Hi, our rack server customers want another source for the slide-in mains supply at the back of the machine, and I'd like us to build it: a 750 W hot-plug redundant power supply for the common CRPS bay. Two sit side by side and share the load, and either has to carry it alone. A dead one mustn't drag down the shared 12 V rail, and you should see at a glance which one it is. A technician swaps it in a running server, bare hands, no tools. It must lock itself in, hold a 100 N tug if someone forgets to release it, take the same 100 N on whatever they pull it by, and not come out with the cord still in. Plan on 200,000 a year.

The bay fixes a lot. The body is 73.5 mm wide, 40 high and 185 long; the bay is 40.5 high inside. The server's connector takes a card edge of 2 x 25 contacts at 2.54 pitch, 1.57 thick within 0.15, standing 11 out of the body, its top face 8.5 above the underside within 0.2. The bay's right wall has a window from 10 to 27 above the underside, its front edge 6.5 behind our front face. The cord is a standard C13 plug, up to 22 thick, into a 10 A C14 inlet. Apart from the cord, nothing may stand more than 32 out at the front. Keep it under 1 kg.

It runs on 100 to 240 V and gives 12 V within 5% at 62 A, plus 2 A standby, and rides through a 10 ms mains dropout at full load. The server's air reaches it at up to 40 °C and flows from the connector end to the cord end. It has to pass IEC 62368-1 and EN 55032 class A. Aim for 45 dollars built. We're power-supply assemblers with our own press shop, but we have no welding, plating or paint line, and hands on the final line are short.

**Design reasoning**

**What the bay and the mains ask for**

Positions are in mm from the lower left front corner: x right, y toward the connector, z up.

- Current: 750 W at 12 V is 62.5 A. Over 18 fingers each way that is 3.5 A a finger.
- Heat: I allow 80 W of loss at full load. For a 15 °C air rise that takes 80 / (1.2 × 1,005 × 15) = 4.4 l/s.
- Mains current: 830 W at 100 V is 8.3 A before power factor, inside the inlet's 10 A.
- Hands: 100 N on the handle, and 100 N on the latch if nobody releases it.

**Sharing a 73.5 mm front between fan, cord and latch**

| Choice | Taken | Alternative, and why it loses |
|---|---|---|
| Fan place | Cord end, left | Connector end: the 64.6 wide card passes there at z 7 to 8.6, through the space of a 40 high fan |
| Fan size | 40 x 40 x 28, through floor and cover | 36 square, inside the sheets: 81% of the frontal area |
| Inlet | Upright, flange 24 wide | Lying, flange 31 wide: 31 + 40 = 71 of the 71.9 between the walls, so no latch |
| Latch | One leaf spring on the right wall | Lever, pin and coil spring: more pieces to fit in the 6.2 between inlet flange and wall |
| Cover | Hooks and one screw | Eight screws: 1.4 million more to drive each year |
| Sheet | 0.8, with drawn collars and clinched standoffs | 1.5, tapped directly: about 0.22 kg more, which uses up the whole 1 kg |

The case is 39 high. Only the fan fills the full 40, so floor and cover are cut out around it.

**A latch that the cord blocks**

The blade is 0.7 x 15 stainless strip, riveted inside the right wall at y 49 and 64. Two teeth stand 3.1 out through slots. Their ramps let the bay's wall push them in, and their square faces at y 7 stand 0.5 behind the window's edge.

- Force: with the blade set 1° against the wall, the teeth go flush at about 7 N on the tab (cantilever 67 long, I = 15 × 0.7³/12 = 0.43 mm⁴).
- Stop: the blade meets the inlet's flange after 5.5 of travel. The tooth tips have then moved 3.6, which leaves 0.5 past flush.
- Stress there, across the rivet hole: about 8.2 N × 67 / 0.84 mm³ = 650 MPa. That calls for hardened strip.
- Unreleased pull: the load acts outside the blade's plane, so it turns the blade against the wall and doesn't free it. If the window bears on the teeth's tips, 4.25 off that plane, the neck between the teeth sees at most 100 × 4.25 / 0.74 = 570 MPa in bending, which hardened 420 takes, as it yields near 1,300 MPa.

The tab's inner face is at x 66.1. A 22 thick plug ends at 65.5, so it passes. The tab needs about 7 of travel to release, and the plug stops it first.

**A handle in front of the fan**

A steel bail turns on two ears folded from the front wall. It swings 78° up or down until the grip lands on the fan screws, and wave washers hold it where it is left. Under 100 N at mid-bar the bare strip would see at most 100 × 36.9 / 4 / 1.03 = 890 MPa, so it is hardened too. The moulded grip adds stiffness. The right ear stands beside the inlet's notch, so the notch's edge is folded in by 3 to stiffen the wall there.

**Closing the case without welding**

Floor, walls and front are one blank. The front's tabs are held by four hollow rivets drawn from the side walls. Two more hold the latch and two in the cover hold the earthing spring. That saves eight loose rivets a unit, which serves the cost aim.

The cover drops in and slides 4 forward. Its hooks go under the right wall's ledge and into slots in the left wall. Joggled tabs keep skirt and left wall in line. Four spring fingers stand 2.1 above the cover and press on the bay's roof to earth the case.

**Keeping 400 V away from 12 V and from steel**

On the board, mains parts stand in front of y 139 and output parts behind it; the two transformers straddle the line. The main transformer's pin rows are 15.5 apart across that line, the standby transformer's 13. A film liner lies between the mains side and the case's floor and walls, except on the right wall in front of y 70, where the latch moves, and above z 30.5: there only air separates them, and each gap must still be checked against the clearance in IEC 62368-1. A second film under the cover spans the tall coils.

The mains devices lose 29.5 W together on 100 V. They share one finned heat sink of about 0.024 m² in the open lane on the left. I estimate a 45 °C rise. The sink is live, so a film on top keeps the earthing fingers off it. The output's rectifiers, shunts, switches and capacitors are not in the model yet. All but the capacitors are to pass their heat through three soft pads to the floor; that rise is still to be worked out.

Fan and lamp run from the shared rail, so a module without mains can still show amber. Switches in the 12 V output open on reverse current, so a dead converter can't drag the rail down. Fan and lamp are fed from the rail's side of those switches, where a short would still load it, so the fan's branch has its own 2 A fuse on the control card. The fan runs at 8 / 12 = 0.67 A, a third of that, which leaves room for its start. The lamp branches off ahead of that fuse, behind its series resistor, so a shorted fan doesn't put the amber light out. The sleeve of the fan and lamp leads is held on the bulk capacitor by silicone, laid during assembly.

**How each piece is made at 200,000 a year**

| Piece | Material | Process and what it asks |
|---|---|---|
| Base, cover | Galvanised steel DX51D, 0.8 | Progressive die from pre-coated coil; inside radius 0.8, reliefs at flange ends |
| Earthing spring | Stainless 301, 0.2 | Progressive die from hard strip; large radii |
| Latch, bail | Stainless 420, 0.7 and 1 | Progressive die while soft, then hardened |
| Latch tab | PC-ABS V0 | Moulded over the blade; 2° draft |
| Grip | PA6-GF30 V0 | Moulded over the bail; 1° draft |
| Liners, guard disc | PC V0 film, 0.5 | Die-cut; main liner folded hot |
| Thermal pads | Filled silicone | Die-cut |
| Heat sink | Aluminium 6063-T6 | Extruded, sawn, tapped; one section throughout |
| Main board, control card | FR4, 1.6 | Main board has four heavy copper layers; bevelled card edge |

Bought: fan, inlet, LED and holder, magnetics, capacitors, semiconductors, fan fuse, pin header, earth lug, standoffs, pivot rivets, screws and washers.

**Order of assembly**

1. Solder the board with its heat sink and control card, and test it.
2. Clinch the standoffs; rivet front wall, latch and handle; snap in the lamp.
3. Lay in liner and pads, slide the board in from the rear and drive five screws.
4. Solder and sleeve the inlet's leads while it is still above the case. Fit earth lug, inlet and fan, plug in the wires, then bed the sleeve of the fan and lamp leads in fresh silicone on the bulk capacitor.
5. Rivet the earthing spring to the cover and stick on its film. Hook on the cover, slide it home and drive its screw.
6. Test earth bond and insulation, then burn in.

**Check against the brief**

| Target | Verdict |
|---|---|
| Body 73.5 x 40 x 185 | Met; teeth and earthing fingers stand out on purpose |
| Card edge | Thickness and reach met: 1.6 within 0.1, 11 out. Height not shown: the top at 8.6 leaves 0.1 to the limit, which the board alone can use up, so the standoffs must shrink to 6.9 |
| Bay window | Met: teeth lie between z 12 and 24.8 |
| Front projection under 32 | Met: 27.5, at the latch tab |
| Tool-free swap, cord out first | Met: about 7 N on the tab, which the plug blocks |
| 22 thick plug | Met, with 0.6 to spare; over 23 it fouls the tab |
| 100 N on latch | Met by calculation |
| 100 N on handle | To be tested: the bail holds by the sum above, but the ears' folds and the wall beside the inlet must first be calculated; the front wall's flex is not measured |
| Under 1 kg | About 0.8 by adding up parts; weigh first samples |
| 12 V within 5%, 62 A, 2 A standby | To be tested |
| Load sharing, dead module, lamp | To be tested with the controllers' firmware, and with the fan's leads shorted |
| 10 ms dropout | To be tested; estimate 12 ms with the 390 µF capacitor 20% low |
| 40 °C air | To be tested: 40 + 15 + 45 = 100 °C at the sink, against a 105 °C trip. Direction met: in at the rear grille, out through the fan |
| IEC 62368-1, EN 55032 | To be tested, once the mains fuse and filter capacitors that the model lacks are placed |
| 45 dollars | Not costed; drawn rivets, one cover screw and pre-coated coil serve it. Price the parts list before release |
| Few hands on the final line | Not shown: 11 screws, the inlet's soldering and the silicone have to be timed |

Weak spots that stay open:

- The heat sink has only 5 °C in hand on 100 V mains, by estimate. Work out the airflow, and enlarge sink or flow if it falls short. The trip's sensor has yet to be drawn.
- The voltage loop's margin depends on the optocoupler's gain and the capacitors' resistance, so it must be trimmed on samples.
- Fan and lamp leads cross the mains side and rely on their insulating sleeve. It must be reinforced insulation against the 400 V it passes and stay bedded in the bulk capacitor's silicone, since a slipped sleeve could make the 12 V rail live. The sleeve, not modelled so far, needs a rated part and a clip that holds it if the silicone lets go.
- Nothing is sealed against dust or water.

design.py (build123d, millimetres) builds the pieces and their assembly, and ends with product, the parts list, where each made piece names the folder of its shop programs. Its other words: bodies: what moves as one, the first standing still; joins: how the copies of a body hold; joints: a tree, each at 0 in the pose drawn; holds_by: the pair that keeps a setting, or hand, or load; flexible: thin and springy; stops: copies that meet at the end of a range; cables: drawn only; order: each copy with the way it comes from, and how far; show: about six seconds of the product at work; set: formed after fitting; part_of: the larger machine; limbs: a latch, tab or flap that bends as part of its piece; yearly: how many are made in a year; spec: the ratings, loads, sizes and flows of such a product; tools: tool points with their payload. Part 1 of 2:

FILE: design.py
"""750 W hot-plug server power supply. x across, y from the fan end to the card edge, z up."""
from math import cos, pi, radians, sin, tan

from build123d import *


# Case: slides into a CRPS bay, 39 high and 40 over the fan
WIDTH, LENGTH, HEIGHT = 73.5, 185, 39
T, R = 0.8, 0.8  # sheet, inside radius of its bends
MID, BEND = T / 2, T + R
RELIEF = 1
ROOF = HEIGHT - T
SEAM_Z = 35  # the cover's skirt stands on the left wall
LEDGE_X = 70.3  # the right wall turns in under the cover
LEDGE_GAP = (59.5, 76)
COVER_X = 72.6
HOOK_YS, HOOK_W, HOOK_FOOT, HOOK_SLIDE = (85.2, 170.2), 5, 3.5, 4
SKIRT_HOOK_YS, SKIRT_HOOK_Z, SKIRT_FOOT_H = (40, 105, 170), 29.5, 2.5
GUIDE_YS, GUIDE_W, GUIDE_IN, GUIDE_ZS = (72, 138), 6, 1, (36.2, 32.4)  # the skirt's tabs keep the left wall from going in
KEEPER_YS, KEEPER_ZS = (54, 119, 156), (31.6, 37.2)  # the wall's own tabs, behind the skirt, keep it from going out
COVER_SCREW, COVER_SCREW_HEAD = (69.1, 4.8), 5.5
LABEL_SEAT, LABEL_SEAT_SIZE, LABEL_SEAT_DEPTH = (35.2, 117.5), (62, 93), 0.2
VENT, VENT_PITCH, VENTS, GRILLE_ZS = 4.8, 5.8, (12, 4), (10.6, 35.6)  # rear grille, which lands on the walls' ends
TONGUE_ZS = (20, 25)  # the walls' tongues in the grille's edges
LIP_Z, LIP_GAPS, LIP_GAP = 4, (-22, 22), 8  # the floor's lip under the card edge, with gaps for the strip's ties
COLLAR_BORE, COLLAR_D, COLLAR_HOLE, TAB_HOLE = 3, 3.8, 3.9, 4  # rivets drawn from the sheet itself
FLARE, FLARE_SEAT = 0.4, 4.7  # they are flared at 45 degrees into countersinks
TAB_GAP, TAB_LENGTH = 0.05, 8.5
TAB_RIVET_Y = 5
RIGHT_TABS, RIGHT_RIVET_ZS = ((2.8, 10.4), (27, 35)), (6.6, 31.3)
LEFT_TAB, LEFT_RIVET_ZS, LEFT_RIVET_Y = (8, 31), (12, 27), 7

# Fan 40 x 28, holes of 3.5 on a 32 square, and its guard
FAN, FAN_DEPTH, FAN_HOLES, FAN_FLANGE, FAN_BORE, FAN_HUB = 40, 28, 32, 4.2, 38, 24
FAN_X, FAN_Z, FAN_HOLE, FAN_SCREW = 22, FAN / 2, 3.5, (4, 10, 6.6, 2.9)
FAN_RIGHT, FAN_BACK = FAN_X + FAN / 2 + 0.3, T + FAN_DEPTH + 0.4
GUARD_R, GUARD_PAD, GUARD_TOP, GUARD_HUB_R = 19.5, 11.6, 39.5, 10.9
SPOKE, SPOKE_W = ((9.5, 4.2), (12.6, 12)), 1.6
BADGE_T = 0.5

# Handle
EAR, EAR_H, EAR_R, PIVOT_Y, PIVOT_D = 17.9, 9.2, 3.5, -4, 3  # EAR: outer face from the fan's axis
BAIL_T, BAIL_R, BAIL_H, BAIL_STEP, BAIL_STEP_Y = 1, 1.5, 6.2, 1.9, -8.9
GRIP_T, GRIP_H, GRIP_YS = 3.2, 8.4, (-13, -21.5)
WASHER_T, WASHER_GAP = 0.5, 0.7  # the wave washer presses in a gap of 0.5 to 0.9
ARM = EAR - T - BAIL_T / 2 - 0.05
HANDLE_SWING = 78

# Inlet IEC 60320 C14, upright in a notch of 20 x 27.5
INLET_X, INLET_Z, INLET_CUT, INLET_FLANGE, INLET_DEPTH = 54.5, 22.3, (20, 27.5), (24, 31, 3), 17
INLET_PINS, INLET_TAB = ((2, -7), (2, 7), (-2, 0)), 7  # line, neutral, earth
STIFFENER, STIFFENER_ZS = 3, (9.55, 36.3)  # the notch's left edge is bent in, to carry the handle's ear
LAMP_X, LAMP_Z, LAMP_HOLE = 67.8, 3.5, 4.8

# Latch
LATCH_T, LATCH_R, LATCH_H, LATCH_Z = 0.7, 1.1, 15, 18.4
LATCH_X = WIDTH - T - LATCH_T / 2
LATCH_RIVETS, LATCH_END = ((49, 21.6), (64, 18.6)), 68.5
LATCH_ROOT, LATCH_STROKE, LATCH_WINDOW_X = 45, 6.6, 66.6
LATCH_PRESET = 1  # degrees by which the blade presses on the wall
TOOTH_YS, TOOTH_PITCH, TOOTH_OUT = (7, 16.7), 12, 3.1
TOOTH_NECK = (TOOTH_PITCH - LATCH_T) / 2 - LATCH_R
CRANK_Y, BLADE_TIP = -6.2, -23
PAD_X = 68
PAD_T, PAD_H, PAD_YS = 3.8, 18, (-7.7, -27.5)
GROOVE_Y, GROOVE_PITCH, GROOVE_H, GROOVE_BOW = -10.8, 5, 12, 3

# Earthing spring
SPRING_T, SPRING_X, SPRING_YS = 0.2, 34.6, (58, 65.2)
FINGER_XS = [SPRING_X + d for d in (-12.9, -4.6, 4.6, 12.9)]
FINGER_W, FINGER_CREST, WINDOW_W, WINDOW_YS = 4.6, (48.8, 41.3), 6, (44, 57)  # the bay's roof presses the crests down to 40.5
SPRING_RIVETS = [(SPRING_X + d, 61.7) for d in (-7.7, 7.7)]

# Main board with the CRPS card edge: 2 x 25 fingers at 2.54, its top 8.5 over the case's underside within 0.1
BOARD_T, BOARD_Z, BOARD_XS, BOARD_YS = 1.6, 7, (2, 71.5), (32, 183.5)
BOARD_TOP = BOARD_Z + BOARD_T
CARD_X, CARD_W, CARD_END, CARD_PITCH, CARD_BEVEL = 37.5, 64.6, LENGTH + 11, 2.54, (1.1, 20)
LANE_X = 36.2  # the middle of the lane between the heat sink's devices and the bulk capacitor
BOARD_SCREWS = [(7, 37), (66.5, 37), (LANE_X, 117.5), (7, 177.5), (56.6, 177.5)]
EARTH_STUD, LUG_T, STANDOFF_D = (50, 24), 0.8, 5.4
LINER_T, LINER_YS, LINER_LEFT, LINER_TOP = 0.5, (30, 149), (2.55, 37.4), 30.5  # its left side leans in past the case's tabs
ROOF_LINER = LABEL_SEAT_SIZE[0] - 2, LABEL_SEAT_SIZE[1] - 2  # between the live coils and the cover
SINK_LINER, SINK_LINER_AT = (24, 32), (16, 58)  # between the live heat sink and the earthing fingers, when they are pressed in
MAINS_PADS, MAINS_HOLE = [(57, 36), (66.3, 68.5)], 1.6  # line, neutral
GAP_PAD, GAP_PADS = (17, 9.5, 6), [(23, 154.8), (42, 154.8), (43.5, 177)]  # from the rectifiers, shunts and ORing switches to the floor

# Heat sink, in the open lane from grille to fan: on 100 V mains its greased devices lose 30 W, which raise its 0.024 m2 by 45 C
SINK_X, SINK_W, SINK_WEB, SINK_YS = 19.5, 16.2, 4, (45, 129)  # SINK_X: the face that takes the devices
SINK_FOOT, SINK_LAND, SINK_RELIEF = (9, 5.1), 6, 1.4  # only the land under its screws touches the board
LAND_X = SINK_X - SINK_FOOT[0] + SINK_LAND / 2
FIN_T, FIN_PITCH, FIN_REACH, DEVICE_Z, JOG_Z = 1, 2.7, 5.5, 18, 2.4
FIN_ZS = [DEVICE_Z + 2.6 + k * FIN_PITCH for k in range(3)] + [DEVICE_Z - 2.6 - k * FIN_PITCH for k in range(6)]
BRIDGE_Y, BOOST_FET_Y, DIODE_Y, HIGH_FET_Y, LOW_FET_Y = 56.5, 87, 99, 111, 123
SINK_SCREWS = [(LAND_X, y) for y in (49, 76, 125.5)]
BRIDGE_T, TAB_T, SEMS_WASHERS = 3.5, 2.7, 1.2
GBU, TO220 = (22, 18.5, BRIDGE_T, BRIDGE_T), (10.2, 15.9, TAB_T, 4.6)  # wide, high, at the screw, thick
DEVICES = [(BRIDGE_T, BRIDGE_Y)] + [(TAB_T, y) for y in (BOOST_FET_Y, DIODE_Y, HIGH_FET_Y, LOW_FET_Y)]

# Wound and power parts: lead diameter, and the leads about the part's origin
BRIDGE_LEADS = 1.2, [(2.8, 5.08 * k) for k in (1.5, 0.5, -0.5, -1.5)]
FET_LEADS = 0.9, [(2.8, -2.54), (6, 0), (2.8, 2.54)]
DIODE_LEADS = 0.9, [(2.8, -2.54), (2.8, 2.54)]
FILTER_LEADS = 1.1, [(4, -5), (-4, -5), (-4, 5), (4, 5)]
BOOST_CHOKE, BOOST_LEADS = (27.5, 9, 18.7), (1, [(4, -6), (-4, 0)])  # over the winding: outside, bore, width
BULK_D, BULK_LENGTH, BULK_LEADS = 25, 45, (1.3, [(-5, -25.5), (5, -25.5)])
PRIMARY_LEADS = 1.3, [(-10, -13.5), (-2, -13.5)]
SECONDARY_LEADS = 2, [(x, 2) for x in (-13.5, -9.5, -5.5, 5.5, 9.5, 13.5)] + [(x, 15) for x in (1.5, 5.5, 9.5, 13.5)]
STANDBY_LEADS = 0.8, [(x, -6.5) for x in (-7.5, -2.5, 3.5, 7.5)] + [(-5, 6.5), (5, 6.5)]
FILTER_Y, BARRIER_Y = 54, 139  # the barrier lies between mains and output
FILTERS_AT, BOOST_AT, BULK_AT = [(55.1, FILTER_Y), (34.7, FILTER_Y)], (LANE_X, 98.2), (59.2, 106.7)
TRANSFORMER_AT, STANDBY_AT = (32.5, 146), (61.3, BARRIER_Y)
LEAD_TAIL, LEAD_PLAY = 1.2, 0.3

# Upright control card on a right-angle header at 2.54
HEADER_PIN, HEADER_RISE, HEADER_REACH, CARD_LIFT, HALF_PITCH = 0.64, 5.3, 5.6, 0.5, CARD_PITCH / 2
CONTROL_AT, CONTROL_SIZE = (63.9, 165.7), (35, 27.5)
CONTROL_LEADS = 0.7, [(dx, CARD_PITCH * (k - 5)) for k in range(11) for dx in (-HALF_PITCH, HALF_PITCH)]
FAN_PLUG, LAMP_PLUG = (11, 23.6), (2, 23.6)  # on the card, above the capacitors' tops
FAN_FUSE, FAN_FUSE_AT = (6.1, 2.7, 2.7), (11, 15)  # on the card, under the fan's plug

UNITS = [((SINK_X, BRIDGE_Y), BRIDGE_LEADS), ((SINK_X, DIODE_Y), DIODE_LEADS),
         *[((SINK_X, y), FET_LEADS) for y in (BOOST_FET_Y, HIGH_FET_Y, LOW_FET_Y)],
         *[(at, FILTER_LEADS) for at in FILTERS_AT], (BOOST_AT, BOOST_LEADS), (BULK_AT, BULK_LEADS),
         (TRANSFORMER_AT, PRIMARY_LEADS), (TRANSFORMER_AT, SECONDARY_LEADS), (STANDBY_AT, STANDBY_LEADS), (CONTROL_AT, CONTROL_LEADS)]
UP, DOWN = (Align.CENTER, Align.CENTER, Align.MIN), (Align.CENTER, Align.CENTER, Align.MAX)


def span(x0, x1, y0, y1, r=0):
    """A rectangle by its edges."""
    size = abs(x1 - x0), abs(y1 - y0)
    with BuildSketch() as sketch:
        with Locations(((x0 + x1) / 2, (y0 + y1) / 2)):
            RectangleRounded(*size, r) if r else Rectangle(*size)
    return sketch.sketch


def block(x0, x1, y0, y1, z0, z1):
    """A box by its faces."""
    return Pos(0, 0, z0) * Solid.extrude(span(x0, x1, y0, y1).face(), (0, 0, z1 - z0))


def bent(plane, path, start, end, t=T, r=R):
    """Sheet bent along a centre line in the plane, from start to end across it."""
    points, sense = [Vector(p) for p in path], sum(plane.z_dir)
    normals = [Vector(0, 0, 1).cross(b - a).normalized() for a, b in zip(points, points[1:])]
    mitres = [(a + b) / (1 + a.dot(b)) * t / 2 for a, b in zip(normals[:1] + normals, normals + normals[-1:])]
    with BuildPart() as strip:
        with BuildSketch(plane.offset(sense * start)) as section:
            Polygon(*[p - m for p, m in zip(points, mitres)], *[p + m for p, m in zip(points, mitres)][::-1], align=None)
            for p, m, a, b in zip(points[1:], mitres[1:], normals, normals[1:]):
                inward = m if a.cross(b).Z > 0 else -m
                round_corners(section, [p + inward], r)
                round_corners(section, [p - inward], r + t)
        extrude(amount=end - start, dir=plane.z_dir * sense)
    return strip.part


def round_corners(sketch, corners, r):
    fillet([sketch.vertices().sort_by_distance(Vector(c))[0] for c in corners], r)


def collar_height(height, rolled=False):
    """As drawn in the die: the flare's metal still stands straight."""
    flare = 4 * (COLLAR_D + FLARE) if rolled else 2 * (COLLAR_D + 2 * FLARE / 3)
    return height + flare * FLARE**2 / (COLLAR_D**2 - COLLAR_BORE**2)


def collar(height, flared, rolled=False):
    """A hollow rivet drawn from the sheet at z = 0, so high when it is flared into a countersink, or rolled flat."""
    with BuildPart() as rivet:
        Cylinder(COLLAR_D / 2, height if flared else collar_height(height, rolled), align=UP)
        with Locations((0, 0, height)):
            if flared and rolled:
                Cylinder(COLLAR_D / 2 + FLARE, FLARE, align=DOWN)
            elif flared:
                Cone(COLLAR_D / 2, COLLAR_D / 2 + FLARE, FLARE, align=DOWN)
        Hole(COLLAR_BORE / 2)
    return rivet.part


def joggled_tab(y, knee, end):
    """A tab of the left wall or the skirt that steps in behind the other."""
    way = 1 if end > knee else -1
    path = [(MID, knee - way), (MID, knee), (MID + GUIDE_IN, knee + way * GUIDE_IN / tan(radians(30))), (MID + GUIDE_IN, end)]
    return bent(Plane.XZ, path, y, y + GUIDE_W)


# Where the base's rivets stand on its walls' inner faces, the way they point and their height
BASE_RIVETS = [*[((WIDTH - T, TAB_RIVET_Y, z), -1, T + TAB_GAP) for z in RIGHT_RIVET_ZS],
               *[((T, LEFT_RIVET_Y, z), 1, T + TAB_GAP) for z in LEFT_RIVET_ZS],
               *[((WIDTH - T, y, z), -1, LATCH_T) for y, z in LATCH_RIVETS]]


def fan_guard():
    """The openings of the front wall, about the fan's axis."""
    ear_blank = EAR + R - pi / 2 * (R + 0.38 * T) + PIVOT_Y + R
    with BuildSketch() as openings:
        Circle(GUARD_R)
        Rectangle(2 * (EAR + R), FAN, mode=Mode.INTERSECT)
        add(span(-GUARD_PAD, GUARD_PAD, 1.5 - FAN_Z, FAN, 1))
        add(span(-FAN, FAN, -FAN, 1.5 - FAN_Z), mode=Mode.SUBTRACT)
        Circle(GUARD_HUB_R, mode=Mode.SUBTRACT)
        with PolarLocations(0, 4):
            add(span(GUARD_PAD, FAN, GUARD_PAD, FAN, 0.8), mode=Mode.SUBTRACT)
            SlotArc(Edge.make_line(*SPOKE), SPOKE_W, mode=Mode.SUBTRACT)
        with Locations((-ear_blank, 0), (ear_blank, 0)):  # the ears are cut from here
            Circle(EAR_R + 0.9)
    return openings.sketch


def front_wall():
    left, right, low = T + TAB_GAP + BEND, WIDTH - T - TAB_GAP - BEND, 0.1
    notch = INLET_X - INLET_CUT[0] / 2, INLET_X + INLET_CUT[0] / 2
    foot, stiffener = (FAN_RIGHT, notch[1] - 0.5), notch[0] - 0.1 - MID
    window = RIGHT_TABS[0][1], RIGHT_TABS[1][0]
    with BuildPart() as wall:
        with BuildSketch(Plane.XZ) as face:
            add(span(1.1, WIDTH - 1.1, low, GUARD_TOP, 1.2))
            with Locations((FAN_X, FAN_Z)):
                add(fan_guard(), mode=Mode.SUBTRACT)
                with GridLocations(FAN_HOLES, FAN_HOLES, 2, 2):
                    Circle(FAN_SCREW[0] / 2 + 0.2, mode=Mode.SUBTRACT)
            add(span(*notch, INLET_Z - INLET_CUT[1] / 2, FAN + 2, 1), mode=Mode.SUBTRACT)
            add(span(stiffener + MID - BEND, INLET_X, STIFFENER_ZS[0] - RELIEF, STIFFENER_ZS[1] + RELIEF), mode=Mode.SUBTRACT)
            add(span(notch[0], WIDTH, HEIGHT - 0.3, FAN), mode=Mode.SUBTRACT)
            round_corners(face, [(FAN_X - GUARD_PAD, GUARD_TOP), (FAN_X + GUARD_PAD, GUARD_TOP), (notch[0], GUARD_TOP), (notch[1], HEIGHT)], 1.2)
            add(span(LATCH_WINDOW_X, WIDTH + 2, *window, 0.6), mode=Mode.SUBTRACT)
            add(span(foot[0] - RELIEF, foot[1] + RELIEF, -1, BEND), mode=Mode.SUBTRACT)
            add(span(0, left, LEFT_TAB[0] - RELIEF, LEFT_TAB[1] + RELIEF), mode=Mode.SUBTRACT)
            add(span(right, WIDTH, RIGHT_TABS[0][0] - RELIEF, RIGHT_TABS[1][1] + RELIEF), mode=Mode.SUBTRACT)
            with Locations((LAMP_X, LAMP_Z)):
                Circle(LAMP_HOLE / 2, mode=Mode.SUBTRACT)
        extrude(amount=-T)
        add(bent(Plane.YZ, [(3, MID), (MID, MID), (MID, 3)], *foot))
        add(bent(Plane.XY, [(stiffener - 2, MID), (stiffener, MID), (stiffener, STIFFENER)], *STIFFENER_ZS))
        tabs = [(left + 0.2, T + TAB_GAP + MID, LEFT_RIVET_Y + 3.5, LEFT_TAB)]
        tabs += [(right - 0.1, WIDTH - T - TAB_GAP - MID, TAB_LENGTH, zs) for zs in RIGHT_TABS]
        for root, x, end, zs in tabs:
            add(bent(Plane.XY, [(root, MID), (x, MID), (x, end)], *zs))
        for (x, y, z), way, height in BASE_RIVETS[:4]:
            with Locations(Plane((x + way * height, y, z), z_dir=(way, 0, 0))):
                CounterSinkHole(TAB_HOLE / 2, FLARE_SEAT / 2, height, counter_sink_angle=90)
        for side in (-1, 1):  # ears for the handle
            x = FAN_X + side * (EAR - MID)
            add(bent(Plane.XY, [(x + side * BEND, MID), (x, MID), (x, -1)], FAN_Z - EAR_H / 2, FAN_Z + EAR_H / 2))
            with BuildSketch(Plane.YZ.offset(x)):
                with Locations((PIVOT_Y, FAN_Z)):
                    root, (dy, dz) = -PIVOT_Y - 1, (EAR_R * sin(radians(20)), EAR_R * cos(radians(20)))
                    Circle(EAR_R)
                    add(span(root, 2 * root, -EAR_H, EAR_H), mode=Mode.SUBTRACT)
                    Polygon((root, -EAR_H / 2), (root, EAR_H / 2), (-dy, dz), (-dy, -dz), align=None)
                    Circle(PIVOT_D / 2 + 0.05, mode=Mode.SUBTRACT)
            extrude(amount=MID, both=True)
    return wall.part

def make_base(flared=True):
    wall_top = ROOF - BEND
    with BuildPart() as base:
        add(bent(Plane.XZ, [(MID, SEAM_Z), (MID, MID), (WIDTH - MID, MID), (WIDTH - MID, ROOF - MID), (COVER_SCREW[0] - 3.3, ROOF - MID)], 0, LENGTH - T))
        with BuildSketch():  # the fan reaches through the floor; reliefs for the front wall and the lip
            add(span(-2, FAN_RIGHT, -2, FAN_BACK, 1))
            add(span(0, WIDTH + 1, -1, 2.5))
            add(span(0, WIDTH + 1, LENGTH - 2.5, LENGTH))
        extrude(amount=BEND, mode=Mode.SUBTRACT)
        ends = [BEND + RELIEF, *[WIDTH / 2 + x + side * LIP_GAP / 2 for x in LIP_GAPS for side in (-1, 1)], WIDTH - BEND - RELIEF]
        for xs in zip(ends[::2], ends[1::2]):
            add(bent(Plane.YZ, [(LENGTH - 3, MID), (LENGTH - MID, MID), (LENGTH - MID, LIP_Z)], *xs))
        for x in (0, WIDTH - T):
            add(block(x, x + T, LENGTH - T, LENGTH, *TONGUE_ZS))
        add(block(WIDTH / 2, LEDGE_X, 2 * COVER_SCREW[1] - 1, LENGTH, wall_top, HEIGHT), mode=Mode.SUBTRACT)
        with BuildSketch(Plane.YZ.offset(WIDTH / 2)):  # gaps in the ledge
            add(span(-1, 1.2, wall_top, FAN))
            add(span(LENGTH - 2, LENGTH + 1, wall_top, FAN))
            add(span(*LEDGE_GAP, wall_top - 0.5, FAN, 0.4))
            for y in HOOK_YS:
                add(span(y - 0.2, y + HOOK_W + HOOK_SLIDE + 0.3, wall_top - 0.8, FAN, 0.4))
        extrude(amount=WIDTH, mode=Mode.SUBTRACT)
        with BuildSketch(Plane.YZ.offset(WIDTH - T)):  # slots for the latch's teeth
            for side in (-1, 1):
                zs = LATCH_Z + side * (TOOTH_NECK - 0.1), LATCH_Z + side * (TOOTH_PITCH / 2 + 0.85)
                add(span(TOOTH_YS[0] - 1, TOOTH_YS[1] + 0.6, *zs, 0.4))
        extrude(amount=T, mode=Mode.SUBTRACT)
        with BuildSketch(Plane.YZ):  # L slots in the left wall
            add(span(-1, 5, SEAM_Z - 2.7, FAN, 0.4))
            for y in SKIRT_HOOK_YS:
                add(span(y - 0.2, y + HOOK_W + HOOK_SLIDE + 0.3, SKIRT_HOOK_Z - 0.3, FAN, 0.4))
                add(span(y - HOOK_FOOT - 0.3, y + 1, SKIRT_HOOK_Z - 0.3, SKIRT_HOOK_Z + SKIRT_FOOT_H + 0.15, 0.4))
            for y in GUIDE_YS:
                add(span(y - 0.5, y + GUIDE_W + HOOK_SLIDE + 0.5, SEAM_Z - 0.9, FAN, 0.4))
            for y in KEEPER_YS:
                add(span(y - RELIEF, y + GUIDE_W + RELIEF, KEEPER_ZS[0] - 0.4, FAN))
        extrude(amount=T, mode=Mode.SUBTRACT)
        add([joggled_tab(y, *KEEPER_ZS) for y in KEEPER_YS])
        with Locations(*BOARD_SCREWS, EARTH_STUD):
            Cylinder(STANDOFF_D / 2, T, align=UP, mode=Mode.SUBTRACT)
        with Locations((*COVER_SCREW, ROOF)):  # collar, tapped M3
            Cylinder((3 + T) / 2, T + 1, align=DOWN)
            Cylinder(1.5, T + 1, align=DOWN, mode=Mode.SUBTRACT)
        add(front_wall())
        for at, way, height in BASE_RIVETS:
            with Locations(Plane(at, z_dir=(way, 0, 0))):
                Cylinder(COLLAR_BORE / 2, T, align=DOWN, mode=Mode.SUBTRACT)
                add(collar(height, flared))
    return base.part

def make_cover(flared=True):
    z, hook_x, lip = HEIGHT - MID, COVER_X - MID, (INLET_X - INLET_CUT[0] / 2 + 0.2, INLET_X + INLET_CUT[0] / 2 - 0.2)
    with BuildPart() as cover:
        add(bent(Plane.XZ, [(MID, SEAM_Z), (MID, z), (COVER_X, z)], 1, LENGTH - BEND))
        with BuildSketch(Plane.XY.offset(HEIGHT)):
            add(span(2.5, FAN_RIGHT, -2, FAN_BACK + 2.2, 0.6))
            add(span(-1, 3, FAN_BACK, FAN_BACK + RELIEF))
            add(span(FAN_X, lip[1] + RELIEF, 0, BEND))
            for y in HOOK_YS:
                add(span(COVER_X - BEND, WIDTH + 1, y - HOOK_FOOT - 0.7, y + HOOK_W + RELIEF, 0.4))
            for x in FINGER_XS:
                add(span(x - WINDOW_W / 2, x + WINDOW_W / 2, *WINDOW_YS, 0.4))
        extrude(amount=-BEND, mode=Mode.SUBTRACT)
        fillet(cover.edges().filter_by(Axis.Z).sort_by_distance((COVER_X, 1, z))[0], 2)
        add(bent(Plane.YZ, [(FAN_BACK + 3, z), (FAN_BACK + 1.8, z), (FAN_BACK + 0.4, z + 0.6)], 4.2, FAN_RIGHT - RELIEF))  # rim behind the fan
        add(bent(Plane.YZ, [(3, z), (MID, z), (MID, INLET_Z + INLET_CUT[1] / 2 - 0.1)], *lip))  # lip that shuts the inlet in
        with BuildSketch(Plane.YZ.offset(INLET_X - 3.5)):  # notch over the inlet
            Polygon((BEND, HEIGHT - BEND), (3, HEIGHT - BEND), (3, FAN), (-1, FAN), (-1, HEIGHT - 0.6), align=None)
        extrude(amount=9, mode=Mode.SUBTRACT)
        for y in HOOK_YS:  # hooks that slide under the ledge
            add(bent(Plane.XZ, [(hook_x - 3, z), (hook_x, z), (hook_x, ROOF - 4.2)], y, y + HOOK_W))
            with BuildSketch(Plane.YZ.offset(COVER_X)):
                add(span(y - HOOK_FOOT, y + 2, ROOF - 4.2, ROOF - 1.35, 0.8))
            extrude(amount=-T)
        with BuildSketch(Plane.YZ):  # hooks of the skirt
            for y in SKIRT_HOOK_YS:
                add(span(y, y + HOOK_W, SKIRT_HOOK_Z, SEAM_Z + 1, 0.6))
                add(span(y - HOOK_FOOT, y + 2, SKIRT_HOOK_Z, SKIRT_HOOK_Z + SKIRT_FOOT_H, 0.8))
        extrude(amount=T)
        for y in GUIDE_YS:
            add(block(0, T, y - RELIEF, y + GUIDE_W + RELIEF, GUIDE_ZS[1], GUIDE_ZS[0] + 0.4), mode=Mode.SUBTRACT)
            add(joggled_tab(y, *GUIDE_ZS))
        add(bent(Plane.YZ, [(LENGTH - 3, z), (LENGTH - MID, z), (LENGTH - MID, GRILLE_ZS[1] - RELIEF)], BEND + 0.3, COVER_X))
        with BuildSketch(Plane.XZ.offset(-LENGTH)):
            add(span(0, WIDTH, *GRILLE_ZS, 0.6))
            with Locations((0, sum(TONGUE_ZS) / 2), (WIDTH, sum(TONGUE_ZS) / 2)):
                Rectangle(2 * T + 0.3, TONGUE_ZS[1] - TONGUE_ZS[0] + 0.4, mode=Mode.SUBTRACT)
            with Locations((WIDTH / 2, sum(GRILLE_ZS) / 2)):
                with GridLocations(VENT_PITCH, VENT_PITCH, *VENTS):
                    RectangleRounded(VENT, VENT, 0.5, mode=Mode.SUBTRACT)
        extrude(amount=T)
        for level, mode in ((ROOF, Mode.ADD), (HEIGHT, Mode.SUBTRACT)):  # sunk seat for the labels
            with BuildSketch(Plane.XY.offset(level - LABEL_SEAT_DEPTH)):
                with Locations(LABEL_SEAT):
                    RectangleRounded(*LABEL_SEAT_SIZE, 2)
            extrude(amount=LABEL_SEAT_DEPTH, taper=-45, mode=mode)
        with Locations((*COVER_SCREW, HEIGHT)):
            CounterSinkHole(1.75, COVER_SCREW_HEAD / 2, T, counter_sink_angle=120)
        with Locations(*[Plane((x, y, ROOF), z_dir=(0, 0, -1)) for x, y in SPRING_RIVETS]):
            Cylinder(COLLAR_BORE / 2, T, align=DOWN, mode=Mode.SUBTRACT)
            add(collar(SPRING_T + FLARE, flared, rolled=True))
    return cover.part


def make_earthing_spring():
    z, (front, rear) = ROOF - SPRING_T / 2, WINDOW_YS
    path = [(SPRING_YS[0] + 1, z), (rear - 1, z), FINGER_CREST, (front + 0.3, z - 0.3), (front - 2, z - 0.3)]
    with BuildPart() as spring:
        with BuildSketch(Plane.XY.offset(ROOF)):
            add(span(FINGER_XS[0] - 3.5, FINGER_XS[-1] + 3.5, *SPRING_YS, 1))
            with Locations(*SPRING_RIVETS):
                Circle(COLLAR_HOLE / 2, mode=Mode.SUBTRACT)
        extrude(amount=-SPRING_T)
        for x in FINGER_XS:
            add(bent(Plane.YZ, path, x - FINGER_W / 2, x + FINGER_W / 2, SPRING_T, 1.5))
    return spring.part


def make_latch():
    (front, rear), tip = TOOTH_YS, WIDTH + TOOTH_OUT
    with BuildPart() as latch:
        path = [(LATCH_X, LATCH_END), (LATCH_X, CRANK_Y), (PAD_X, CRANK_Y), (PAD_X, BLADE_TIP)]
        add(bent(Plane.XY, path, LATCH_Z - LATCH_H / 2, LATCH_Z + LATCH_H / 2, LATCH_T, LATCH_R))
        with BuildSketch(Plane.YZ.offset(PAD_X - 2)):
            for side in (-1, 1):
                add(span(front - 1.2, rear + 1.2, LATCH_Z + side * TOOTH_NECK, LATCH_Z + side * LATCH_H, 0.5))
                add(span(BLADE_TIP - 1, PAD_YS[0] - 1.5, LATCH_Z + side * 5.5, LATCH_Z + side * LATCH_H, 0.5))
            with Locations((BLADE_TIP + 4, LATCH_Z), (BLADE_TIP + 10, LATCH_Z)):  # keys for the tab
                Circle(1.5)
        extrude(amount=WIDTH, mode=Mode.SUBTRACT)
        with Locations(*[Plane((LATCH_X - LATCH_T / 2, y, z), z_dir=(-1, 0, 0)) for y, z in LATCH_RIVETS]):
            CounterSinkHole(COLLAR_HOLE / 2, FLARE_SEAT / 2, LATCH_T, counter_sink_angle=90)
        for side in (-1, 1):  # teeth: a ramp toward the bay, a square face toward the hand
            z = LATCH_Z + side * TOOTH_PITCH / 2
            add(bent(Plane.XZ, [(LATCH_X, LATCH_Z), (LATCH_X, z), (tip, z)], front, rear, LATCH_T, LATCH_R))
        with BuildSketch():  # the ramps start inside the wall
            add(span(WIDTH - MID, tip + 1, front, rear))
            with BuildSketch(mode=Mode.SUBTRACT) as tooth:
                Polygon((WIDTH - MID, front), (tip, front), (tip, front + 1.6), (WIDTH - MID, rear), align=None)
                round_corners(tooth, [(tip, front), (tip, front + 1.6)], 0.7)
        extrude(amount=HEIGHT, mode=Mode.SUBTRACT)
    return latch.part


def make_latch_tab():
    with BuildPart() as tab:
        with BuildSketch(Plane.YZ.offset(PAD_X)):
            add(span(*PAD_YS, LATCH_Z - PAD_H / 2, LATCH_Z + PAD_H / 2, 2))
        extrude(amount=PAD_T / 2, both=True, taper=2)
        faces = tab.faces().sort_by(Axis.X)
        fillet(faces[0].edges() + faces[-1].edges(), 0.8)
        with BuildSketch(Plane.YZ.offset(PAD_X + PAD_T / 2)):
            for y in (GROOVE_Y - k * GROOVE_PITCH for k in range(3)):
                SlotArc(Edge.make_three_point_arc((y, LATCH_Z - GROOVE_H / 2), (y - GROOVE_BOW, LATCH_Z), (y, LATCH_Z + GROOVE_H / 2)), 0.7)
        extrude(amount=-0.25, mode=Mode.SUBTRACT)
        add(make_latch(), mode=Mode.SUBTRACT)
    return tab.part


def bail_path():
    """Centre line of the handle, about the middle of its pivot axis."""
    step, front = BAIL_STEP_Y - PIVOT_Y, GRIP_YS[1] + GRIP_T / 2 - PIVOT_Y
    half = [(ARM, 0), (ARM, step), (ARM + BAIL_STEP, step - 1.2 * BAIL_STEP), (ARM + BAIL_STEP, front)]
    return half + [(-x, y) for x, y in reversed(half)]


def make_bail():
    with BuildPart() as bail:
        add(bent(Plane.XY, bail_path(), -BAIL_H / 2, BAIL_H / 2, BAIL_T, BAIL_R))
        with Locations(*[Plane.YZ.offset(x) for x in (-ARM, ARM)]):
            Cylinder(BAIL_H / 2, BAIL_T)
            Cylinder(PIVOT_D / 2 + 0.1, BAIL_T, mode=Mode.SUBTRACT)
    return bail.part


def make_grip():
    x, (rear, front) = ARM + BAIL_STEP + GRIP_T / 2, (y - PIVOT_Y for y in GRIP_YS)
    with BuildPart() as grip:
        with BuildSketch() as plan:
            add(span(-x, x, front, rear))
            round_corners(plan, [(-x, front), (x, front)], 3)
            add(span(GRIP_T - x, x - GRIP_T, front + GRIP_T, 0, 1), mode=Mode.SUBTRACT)
        extrude(amount=GRIP_H / 2, both=True, taper=1)
        faces = grip.faces().sort_by(Axis.Z)
        fillet((faces[0].edges() + faces[-1].edges()).filter_by(lambda e: e.center().Y < rear - 0.5), 0.8)
        add(make_bail(), mode=Mode.SUBTRACT)
    return grip.part


def make_badge():
    with BuildPart() as badge:
        Cylinder(GUARD_HUB_R, BADGE_T, align=UP)
    return badge.part


def make_liner():
    side, z = T + LINER_T / 2 + 0.05, T + LINER_T / 2
    with BuildPart() as liner:
        add(bent(Plane.XZ, [LINER_LEFT, (side, z), (WIDTH - side, z), (WIDTH - side, LINER_TOP)], *LINER_YS, LINER_T, LINER_T))
        add(block(WIDTH - side - 1.5 * LINER_T, WIDTH, 0, LATCH_END + 1.5, 0, HEIGHT), mode=Mode.SUBTRACT)
        with Locations(*BOARD_SCREWS):
            Hole(STANDOFF_D / 2 + 0.4)
    return liner.part


def film(width, length):  # self-adhesive
    with BuildPart() as liner:
        with BuildSketch():
            RectangleRounded(width, length, 2)
        extrude(amount=LINER_T)
    return liner.part


def make_gap_pad():
    with BuildPart() as pad:
        with BuildSketch():
            RectangleRounded(*GAP_PAD[:2], 1)
        extrude(amount=GAP_PAD[2])
    return pad.part


def board_outline():
    (left, right), (front, rear), half = BOARD_XS, BOARD_YS, CARD_W / 2
    return [(left, front), (right, front), (right, rear), (CARD_X + half, rear), (CARD_X + half, CARD_END),
            (CARD_X - half, CARD_END), (CARD_X - half, rear), (left, rear)]


def make_main_board():
    with BuildPart() as board:
        with BuildSketch() as outline:
            Polygon(*board_outline(), align=None)
            fillet(outline.vertices(), 0.8)
            with Locations(*BOARD_SCREWS, *SINK_SCREWS):
                Circle(1.7, mode=Mode.SUBTRACT)
            with Locations(*MAINS_PADS):
                Circle(MAINS_HOLE / 2, mode=Mode.SUBTRACT)
            for (x, y), (d, leads) in UNITS:
                with Locations(*[(x + dx, y + dy) for dx, dy in leads]):
                    Circle((d + LEAD_PLAY) / 2, mode=Mode.SUBTRACT)
        extrude(amount=BOARD_T)
        depth, drop = CARD_BEVEL[0], CARD_BEVEL[0] * tan(radians(CARD_BEVEL[1]))
        with BuildSketch(Plane((0, CARD_END, BOARD_T / 2), (0, 1, 0), (1, 0, 0))):
            Polygon((-depth, BOARD_T / 2), (0, BOARD_T / 2 - drop), (0, BOARD_T / 2), align=None)
            mirror(about=Plane.XZ)
        extrude(amount=WIDTH, mode=Mode.SUBTRACT)
    return board.part


def card_holes():
    """Where the header's pins meet the card."""
    return [(-dy, HEADER_RISE - CARD_LIFT - dx) for dx, dy in CONTROL_LEADS[1]]


def make_control_card():
    with BuildPart() as card:
        with BuildSketch():
            add(span(-CONTROL_SIZE[0] / 2, CONTROL_SIZE[0] / 2, 0, CONTROL_SIZE[1], 1))
            with Locations(*card_holes()):
                Circle((CONTROL_LEADS[0] + LEAD_PLAY) / 2, mode=Mode.SUBTRACT)
        extrude(amount=BOARD_T)
    return card.part


def sink_section():
    """Looking along the air: the devices' face at x = 0, the board at z = 0. The two top fins also reach over the devices."""
    with BuildSketch() as section:
        add(span(-SINK_WEB, 0, SINK_RELIEF, max(FIN_ZS)))
        add(span(-SINK_FOOT[0], 0, SINK_RELIEF, SINK_FOOT[1]))
        with Locations((LAND_X - SINK_X, SINK_RELIEF / 2)):
            Rectangle(SINK_LAND, SINK_RELIEF)
        for z in FIN_ZS:
            add(span(-SINK_W, FIN_REACH if z > FIN_ZS[0] else 0, z - FIN_T / 2, z + FIN_T / 2))
        fillet(section.vertices(), 0.4)
    return section.sketch


def sink_holes():
    """Mouth, direction and depth of each M3 thread."""
    return ([((0, y - SINK_YS[0], DEVICE_Z), (-1, 0, 0), SINK_WEB) for _, y in DEVICES]
            + [((x - SINK_X, y - SINK_YS[0], 0), (0, 0, 1), SINK_FOOT[1]) for x, y in SINK_SCREWS])


def make_heat_sink():
    with BuildPart() as sink:
        with BuildSketch(Plane.XZ):
            add(sink_section())
        extrude(amount=SINK_YS[0] - SINK_YS[1])
        for at, way, depth in sink_holes():
            with Locations(Plane(at, z_dir=way)):
                Cylinder(1.5, depth + 1, align=UP, mode=Mode.SUBTRACT)
    return sink.part


# Bought parts

def leads(of, top=1):
    """Leads through the main board, whose top is at z = 0."""
    return [Solid.make_cylinder(of[0] / 2, top + BOARD_T + LEAD_TAIL, Plane((x, y, -BOARD_T - LEAD_TAIL))) for x, y in of[1]]


def cross_recess(top, size, depth):
    with BuildPart() as recess:
        with BuildSketch(Plane.XY.offset(top)):
            Rectangle(size, size / 4.5)
            Rectangle(size / 4.5, size)
        extrude(amount=-depth)
        with Locations((0, 0, top)):
            Cone(size / 5, size / 2, depth, align=DOWN, mode=Mode.INTERSECT)
    return recess.part


def pan_screw(d, length, head, height):
    with BuildPart() as screw:
        Cylinder(head / 2, height, align=UP)
        fillet(screw.edges().sort_by(Axis.Z)[-1], 0.55 * height)
        Cylinder(d / 2, length, align=DOWN)
        chamfer(screw.edges().sort_by(Axis.Z)[0], d / 8)
        add(cross_recess(height, 0.58 * head, 0.6 * height), mode=Mode.SUBTRACT)
    return screw.part


def sems_screw(length):
    """M3 with a captive spring washer and flat washer, which bears at z = 0."""
    with BuildPart() as screw:
        with Locations((0, 0, SEMS_WASHERS)):
            add(pan_screw(3, length, 5.5, 2))
        Cylinder(3, 0.5, align=UP)
        Cylinder(2.7, SEMS_WASHERS, align=UP)
    return screw.part


def make_cover_screw():
    with BuildPart() as screw:
        Cone(1.5, COVER_SCREW_HEAD / 2, (COVER_SCREW_HEAD - 3) / 2 * tan(radians(30)), align=DOWN)
        Cylinder(1.5, 4, align=DOWN)
        add(cross_recess(0, 2.8, 1.2), mode=Mode.SUBTRACT)
    return screw.part


def ring(outer, bore, height):
    with BuildPart() as part:
        Cylinder(outer / 2, height, align=UP)
        Hole(bore / 2)
    return part.part


def make_standoff():
    with BuildPart() as standoff:
        Cylinder(STANDOFF_D / 2, BOARD_Z, align=UP)
        Cylinder(STANDOFF_D / 2 + 0.04, T, align=UP)  # its hexagon head sinks flush into the floor, which flows into a neck behind it
        Hole(1.5)
    return standoff.part


def make_pivot_rivet():
    grip = T + BAIL_T + WASHER_GAP
    with BuildPart() as rivet:
        Cylinder(2.4, 0.5, align=UP)
        Cylinder(PIVOT_D / 2, grip, align=DOWN)
        with Locations((0, 0, -grip)):  # the rolled end
            Cylinder(2.3, 0.8, align=DOWN)
            fillet(rivet.edges().sort_by(Axis.Z)[0], 0.5)
            Cylinder(1, 1.6, mode=Mode.SUBTRACT)
    return rivet.part


def make_earth_lug():
    with BuildPart() as lug:
        with BuildSketch():
            Circle(3.2)
            add(span(0, 7, -1.7, 1.7))
            Circle(1.6, mode=Mode.SUBTRACT)
        extrude(amount=LUG_T)
        with Locations(Plane.YZ.offset(6) * Pos(0, 1.8)):
            Cylinder(1.8, 6, align=UP)
    return lug.part

def make_fan_frame():
    with BuildPart() as frame:
        with BuildSketch(Plane.XY, Plane.XY.offset(FAN_DEPTH - FAN_FLANGE)):
            RectangleRounded(FAN, FAN, 4)
        extrude(amount=FAN_FLANGE)
        with BuildSketch():
            Circle(FAN / 2 - 0.1)
            with GridLocations(FAN_HOLES, FAN_HOLES, 2, 2):
                Circle(3.2)
            with PolarLocations(FAN_BORE / 2 + 1, 4, 45):
                Rectangle(3, 3)
        extrude(amount=FAN_DEPTH)
        Hole(FAN_BORE / 2)
        with GridLocations(FAN_HOLES, FAN_HOLES, 2, 2):
            Hole(FAN_HOLE / 2)
        Cylinder(FAN_HUB / 2, 8, align=UP)  # motor base
        fillet(frame.edges().filter_by(GeomType.CIRCLE).filter_by(lambda e: abs(e.radius - FAN_HUB / 2) < 0.01).sort_by(Axis.Z)[0], 1)
        with BuildSketch(Plane.XY.offset(1.5)):  # guide vanes
            with PolarLocations((FAN_HUB + FAN_BORE) / 4 - 0.3, 7):
                Rectangle(9, 0.8, rotation=25)
        extrude(amount=6)
    return frame.part


def make_fan_rotor():  # blades
    low, high = 8.4, FAN_DEPTH - 0.6
    with BuildPart() as blade:
        for r, lean in ((FAN_HUB / 2 - 4, 62), (FAN_BORE / 2, 42)):
            half = 7.5 / sin(radians(lean))
            with BuildSketch(Plane((r, 0, (low + high) / 2), (0, cos(radians(lean)), sin(radians(lean))), (1, 0, 0))):
                with BuildLine():
                    ThreePointArc((-half, 0), (0, 2), (half, 0))
                    ThreePointArc((half, 0), (0, 1), (-half, 0))
                make_face()
        loft()
        Cylinder(FAN_BORE / 2 - 0.5, FAN_DEPTH, align=UP, mode=Mode.INTERSECT)
    with BuildPart() as rotor:
        with Locations((0, 0, low)):
            Cylinder(FAN_HUB / 2 - 0.5, high - low, align=UP)
        fillet(rotor.edges().sort_by(Axis.Z)[-1], 2)
        with PolarLocations(0, 5):
            add(blade.part)
    return rotor.part


def make_inlet():
    (w, h), face = INLET_CUT, INLET_FLANGE[2]
    with BuildPart() as inlet:
        with BuildSketch():
            RectangleRounded(*INLET_FLANGE[:2], 1.2)
        extrude(amount=face)
        fillet(inlet.edges().group_by(Axis.Z)[-1], 0.5)
        with BuildSketch():
            RectangleRounded(w - 0.2, h - 0.2, 1.2)
        extrude(amount=-INLET_DEPTH)
        for side, panel in ((-1, STIFFENER), (1, T)):  # the step of each lug that grips there
            add(block(0, side * (w / 2 + 1), 3 - h / 2, h / 2 - 3, -panel - 1.6, -panel - 0.1))
        with BuildSketch(Plane.XY.offset(face)) as recess:  # C14: 24.25 x 16.3
            x, y, cut = 16.3 / 2, 24.25 / 2, 4.8
            Polygon((x, -y), (x, y), (cut - x, y), (-x, y - cut), (-x, cut - y), (cut - x, -y), align=None)
            round_corners(recess, [(x, -y), (x, y)], 2.5)
        extrude(amount=-18, mode=Mode.SUBTRACT)
        add(make_inlet_pins(), mode=Mode.SUBTRACT)
    return inlet.part


def make_inlet_pins():
    floor = INLET_FLANGE[2] - 18
    with BuildPart() as pins:
        for at, length in zip(INLET_PINS, (14, 14, 17)):  # C14: earth makes first
            with Locations((*at, floor)):
                Box(4, 2, length, align=UP)
                chamfer(pins.edges(Select.LAST).group_by(Axis.Z)[-1], 0.5)
                Box(4, 0.8, INLET_DEPTH + floor + INLET_TAB, align=DOWN)
    return pins.part


def make_lamp_holder():
    with BuildPart() as holder:
        with BuildSketch(Plane.XZ):
            r = LAMP_HOLE / 2 - 0.05
            Polygon((1.47, 1), (1.47, -3.9), (r - 0.2, -3.9), (r + 0.35, -T - 0.05), (r, -T - 0.05), (r, 0), (3.2, 0), (3.2, 0.8), (3, 1), align=None)
        revolve()
        add(block(-4, 4, -4, -r, -5, 0), mode=Mode.SUBTRACT)
    return holder.part


def make_lamp():
    with BuildPart() as lamp:
        with Locations((0, 0, -4.9)):
            Cylinder(1.9, 1, align=UP)
            Cylinder(1.5, 6, align=UP)
            fillet(lamp.edges().sort_by(Axis.Z)[-1], 1.4)
            Box(3, 0.5, 4, align=DOWN)
    return lamp.part


def power_device(of, width, height, thick, body):
    """An insulated package with its back at x = 0."""
    with BuildPart() as device:
        add(block(0, thick, -width / 2, width / 2, DEVICE_Z + 3.4 - height, DEVICE_Z + 3.4))
        add(block(0, body, -width / 2, width / 2, DEVICE_Z + 3.4 - height, DEVICE_Z - 3.4))
        with Locations(Plane.YZ * Pos(0, DEVICE_Z)):
            Hole(1.7)
        add(leads(of, JOG_Z))
        for x, y in of[1]:  # a lead is bent below its wide shoulder
            add(block(2.5, 3.1, y - 0.65, y + 0.65, JOG_Z, DEVICE_Z + 3.4 - height))
            add(block(2.5, x + 0.1, y - 0.3, y + 0.3, JOG_Z - 0.6, JOG_Z))
    return device.part

def toroid(of, outer, bore, width):
    """A wound ring that stands on a base, its axis along x."""
    with BuildPart() as choke:
        with Locations(Plane.YZ * Pos(0, outer / 2 + 0.3, -width / 2)):
            add(ring(outer, bore, width))
        fillet(choke.edges().filter_by(GeomType.CIRCLE), (outer - bore) / 5)
        Box(width, 0.7 * outer, 1.5, align=UP)
        add(leads(of))
    return choke.part


def make_bulk_capacitor():
    r = BULK_D / 2
    with BuildPart() as capacitor:
        with Locations(Plane.XZ * Pos(0, r)):
            Cylinder(r, BULK_LENGTH)
            fillet(capacitor.edges().filter_by(GeomType.CIRCLE), 1)
        add(leads(BULK_LEADS, r + 0.5))
        for x, y in BULK_LEADS[1]:
            add(block(x - 0.5, x + 0.5, 0, y, r - 0.5, r + 0.5))
    return capacitor.part


def transformer(width, depth, height, *pins):
    """Ferrite core round a taped winding on its bobbin."""
    with BuildPart() as unit:
        Box(width - 2, depth, 2, align=UP)
        Box(width, 0.55 * depth, height, align=UP)
        with BuildSketch(Plane.XY.offset(0.2 * height)):
            RectangleRounded(0.8 * width, 0.95 * depth, 0.3 * depth)
        extrude(amount=0.62 * height)
        for of in pins:
            add(leads(of))
    return unit.part


def pin_header(of):
    (x0, y0), (x1, y1) = of[1][0], of[1][-1]
    with BuildPart() as header:
        add(block(x0 - HALF_PITCH, x1 + HALF_PITCH, y0 - HALF_PITCH, y1 + HALF_PITCH, 0, 2.5))
        for x, y in of[1]:
            a, z = HEADER_PIN / 2, HEADER_RISE - x
            add(block(x - a, x + a, y - a, y + a, -BOARD_T - LEAD_TAIL, z + a))
            add(block(x, HEADER_REACH + 1, y - a, y + a, z - a, z + a))
    return header.part


def make_fan_fuse():
    with BuildPart() as fuse:
        Box(*FAN_FUSE, align=UP)
    return fuse.part


def on_board(x, y):
    return Location((x, y, BOARD_TOP))


def on_header(x, y):
    return Location(Plane((x + HEADER_REACH, y, BOARD_TOP + CARD_LIFT), (0, -1, 0), (-1, 0, 0)))


def on_front(x, z, y=0):
    return Location((x, y, z), (90, 0, 0))


def along_x(x, y, z, side=1):
    return Location((x, y, z), (0, 90 * side, 0))


if __name__ == "__main__":
    fan_at, handle_at = Location((FAN_X, T, FAN_Z), (-90, 0, 0)), Location((FAN_X, PIVOT_Y, FAN_Z))
    m3x6, m3x8, fan_screw = sems_screw(6), sems_screw(8), pan_screw(*FAN_SCREW)
    standoff, wave_washer, rivet = make_standoff(), ring(7, 3.2, WASHER_T), make_pivot_rivet()  # the washer's wave fills its gap
    fet, filter_choke, gap_pad = power_device(FET_LEADS, *TO220), toroid(FILTER_LEADS, 20, 7, 12), make_gap_pad()
    assembly = Compound(children=[
        Location() * make_base(),  # Base-1
        Location() * make_cover(),  # Cover-1
        Location() * make_earthing_spring(),  # Earthing spring-1
        Location() * make_latch(),  # Latch-1
        Location() * make_latch_tab(),  # Latch tab-1
        handle_at * make_bail(),  # Handle bail-1
        handle_at * make_grip(),  # Handle grip-1
        *[along_x(FAN_X + s * EAR, PIVOT_Y, FAN_Z, s) * rivet for s in (-1, 1)],  # Pivot rivet
        *[along_x(FAN_X + s * (ARM - BAIL_T / 2), PIVOT_Y, FAN_Z, -s) * wave_washer for s in (-1, 1)],  # Wave washer
        on_front(FAN_X, FAN_Z) * make_badge(),  # Guard disc-1
        fan_at * make_fan_frame(),  # Fan frame-1
        fan_at * make_fan_rotor(),  # Fan rotor-1
        *[on_front(FAN_X, FAN_Z) * at * fan_screw for at in GridLocations(FAN_HOLES, FAN_HOLES, 2, 2)],  # Fan screw
        on_front(INLET_X, INLET_Z) * make_inlet(),  # Inlet-1
        on_front(INLET_X, INLET_Z) * make_inlet_pins(),  # Inlet pins-1
        on_front(LAMP_X, LAMP_Z) * make_lamp_holder(),  # Lamp holder-1
        on_front(LAMP_X, LAMP_Z) * make_lamp(),  # Status LED-1
        Location((*COVER_SCREW, HEIGHT)) * make_cover_screw(),  # Cover screw-1
        *[Location(at) * standoff for at in (*BOARD_SCREWS, EARTH_STUD)],  # Standoff
        Location((*EARTH_STUD, BOARD_Z)) * make_earth_lug(),  # Earth lug-1
        Location((*EARTH_STUD, BOARD_Z + LUG_T)) * ring(6, 3.2, 0.6),  # Toothed washer-1
        Location((*EARTH_STUD, BOARD_Z + LUG_T + 0.6)) * pan_screw(3, 6, 5.6, 2.4),  # Earth screw-1
        Location() * make_liner(),  # Liner-1
        Location((*LABEL_SEAT, ROOF - LABEL_SEAT_DEPTH - LINER_T)) * film(*ROOF_LINER),  # Roof liner-1
        Location((0, 0, BOARD_Z)) * make_main_board(),  # Main board-1
        *[Location((*at, T)) * gap_pad for at in GAP_PADS],  # Thermal pad
        *[on_board(*at) * m3x6 for at in BOARD_SCREWS],  # Board screw
        on_board(SINK_X, SINK_YS[0]) * make_heat_sink(),  # Heat sink-1
        on_board(*SINK_LINER_AT) * Pos(0, 0, max(FIN_ZS) + FIN_T / 2) * film(*SINK_LINER),  # Sink liner-1
        *[Location((*at, BOARD_Z), (180, 0, 0)) * m3x6 for at in SINK_SCREWS],  # Sink screw
        on_board(SINK_X, BRIDGE_Y) * power_device(BRIDGE_LEADS, *GBU),  # Bridge rectifier-1
        on_board(SINK_X, DIODE_Y) * power_device(DIODE_LEADS, *TO220),  # Boost diode-1
        on_board(SINK_X, BOOST_FET_Y) * fet,  # Boost MOSFET-1
        *[on_board(SINK_X, y) * fet for y in (HIGH_FET_Y, LOW_FET_Y)],  # MOSFET
        *[along_x(SINK_X + t, y, BOARD_TOP + DEVICE_Z) * m3x8 for t, y in DEVICES],  # Device screw
        *[on_board(*at) * filter_choke for at in FILTERS_AT],  # Filter choke
        on_board(*BOOST_AT) * toroid(BOOST_LEADS, *BOOST_CHOKE),  # Boost choke-1
        on_board(*BULK_AT) * make_bulk_capacitor(),  # Bulk capacitor-1
        on_board(*TRANSFORMER_AT) * transformer(36, 32, 28, PRIMARY_LEADS, SECONDARY_LEADS),  # Main transformer-1
        on_board(*STANDBY_AT) * transformer(20, 18, 16, STANDBY_LEADS),  # Standby transformer-1
        on_board(*CONTROL_AT) * pin_header(CONTROL_LEADS),  # Control header-1
        on_header(*CONTROL_AT) * make_control_card(),  # Control card-1
        on_header(*CONTROL_AT) * Pos(*FAN_FUSE_AT, BOARD_T) * make_fan_fuse(),  # Fan fuse-1
    ])


def copies(name, count):
    return [f"{name}-{k + 1}" for k in range(count)]


def put(names, way, travel):
    return {"put": names if isinstance(names, list) else [names], "from": way, "travel": travel}


def lead(d, finish, *points):
    return {"d": d, "finish": finish, "through": [["case", list(at), way] for at, way in points]}


def inlet_tab(k):
    return INLET_X + INLET_PINS[k][0], INLET_DEPTH + INLET_TAB, INLET_Z + INLET_PINS[k][1]


def on_card(at, pin):
    return (on_header(*CONTROL_AT) * Pos(at[0] + pin, at[1], BOARD_T)).position


def loom(k):
    """Wire k of the six that lie in one sleeve on the bulk capacitor's shoulder, bedded in its silicone."""
    x, z = BULK_AT[0] - 8 + k % 3, BOARD_TOP + BULK_D - 1.3 + k // 3 + 0.6 * (k % 3)
    return [((x, BULK_AT[1] + end * BULK_LENGTH / 2, z), Y) for end in (-1, 1)] + [((x + 3, BARRIER_Y + 9, z), [0.2, 1, 0])]


def thread(male, start, end, d=3, pitch=0.5):
    return {"male": male, "d": d, "pitch": pitch, "from": list(start), "to": list(end)}


def sems(length):
    return {"bought": f"pan head cross screw M3 x {length} with captive spring lock washer and flat washer, JIS B 1188", "material": "zinc steel",
            "finish": "zinc steel", "grams": 0.8, "threads": [thread(True, (0, 0, 0), (0, 0, SEMS_WASHERS - length))]}


X, Y, Z, NX, NY, NZ = [1, 0, 0], [0, 1, 0], [0, 0, 1], [-1, 0, 0], [0, -1, 0], [0, 0, -1]
FAN_NAME = "axial fan 40 x 40 x 28, 12 V 8 W, 23 CFM 450 Pa, PWM"
INLET_NAME = "IEC 60320 C14 appliance inlet 10 A 250 V, stepped side lugs for panels of 0.8 to 3 mm"
ON_SINK = ["Bridge rectifier-1", "Boost MOSFET-1", "Boost diode-1", *copies("MOSFET", 2)]
HEAVY = ["Boost choke-1", "Bulk capacitor-1", "Main transformer-1"]
STANDING = [*HEAVY, *copies("Filter choke", 2), "Standby transformer-1"]

product = {
    "name": "750 W hot-plug redundant server power supply (CRPS)",
    "yearly": 200000,
    "part_of": "rack server",
    "pieces": {
        "Base": {"folder": "base", "material": "galvanised steel DX51D", "finish": "zinc steel",
                 "threads": [thread(False, (*COVER_SCREW, ROOF), (*COVER_SCREW, ROOF - T - 1))], "set": True},
        "Cover": {"folder": "cover", "material": "galvanised steel DX51D", "finish": "zinc steel", "set": True},
        "Earthing spring": {"folder": "earthing_spring", "material": "stainless spring steel 301", "finish": "stainless steel", "flexible": True},
        "Latch": {"folder": "latch", "material": "stainless steel 420", "finish": "stainless steel"},
        "Latch tab": {"folder": "latch_tab", "material": "PC-ABS V0", "finish": "#10aaa5 plastic"},
        "Handle bail": {"folder": "handle_bail", "material": "stainless steel 420", "finish": "stainless steel"},
        "Handle grip": {"folder": "handle_grip", "material": "PA6-GF30 V0", "finish": "black plastic"},
        "Guard disc": {"folder": "guard_disc", "material": "PC V0", "finish": "#dcdcde plastic"},
        "Liner": {"folder": "liner", "material": "PC V0", "finish": "black plastic"},
        "Roof liner": {"folder": "roof_liner", "material": "PC V0", "finish": "black plastic"},
        "Sink liner": {"folder": "sink_liner", "material": "PC V0", "finish": "black plastic"},
        "Main board": {"folder": "main_board", "material": "FR4", "finish": "green"},
        "Control card": {"folder": "control_card", "material": "FR4", "finish": "green"},
        "Thermal pad": {"folder": "gap_pad", "material": "silicone", "finish": "grey rubber"},  # filled to 5 W/mK, and tacky
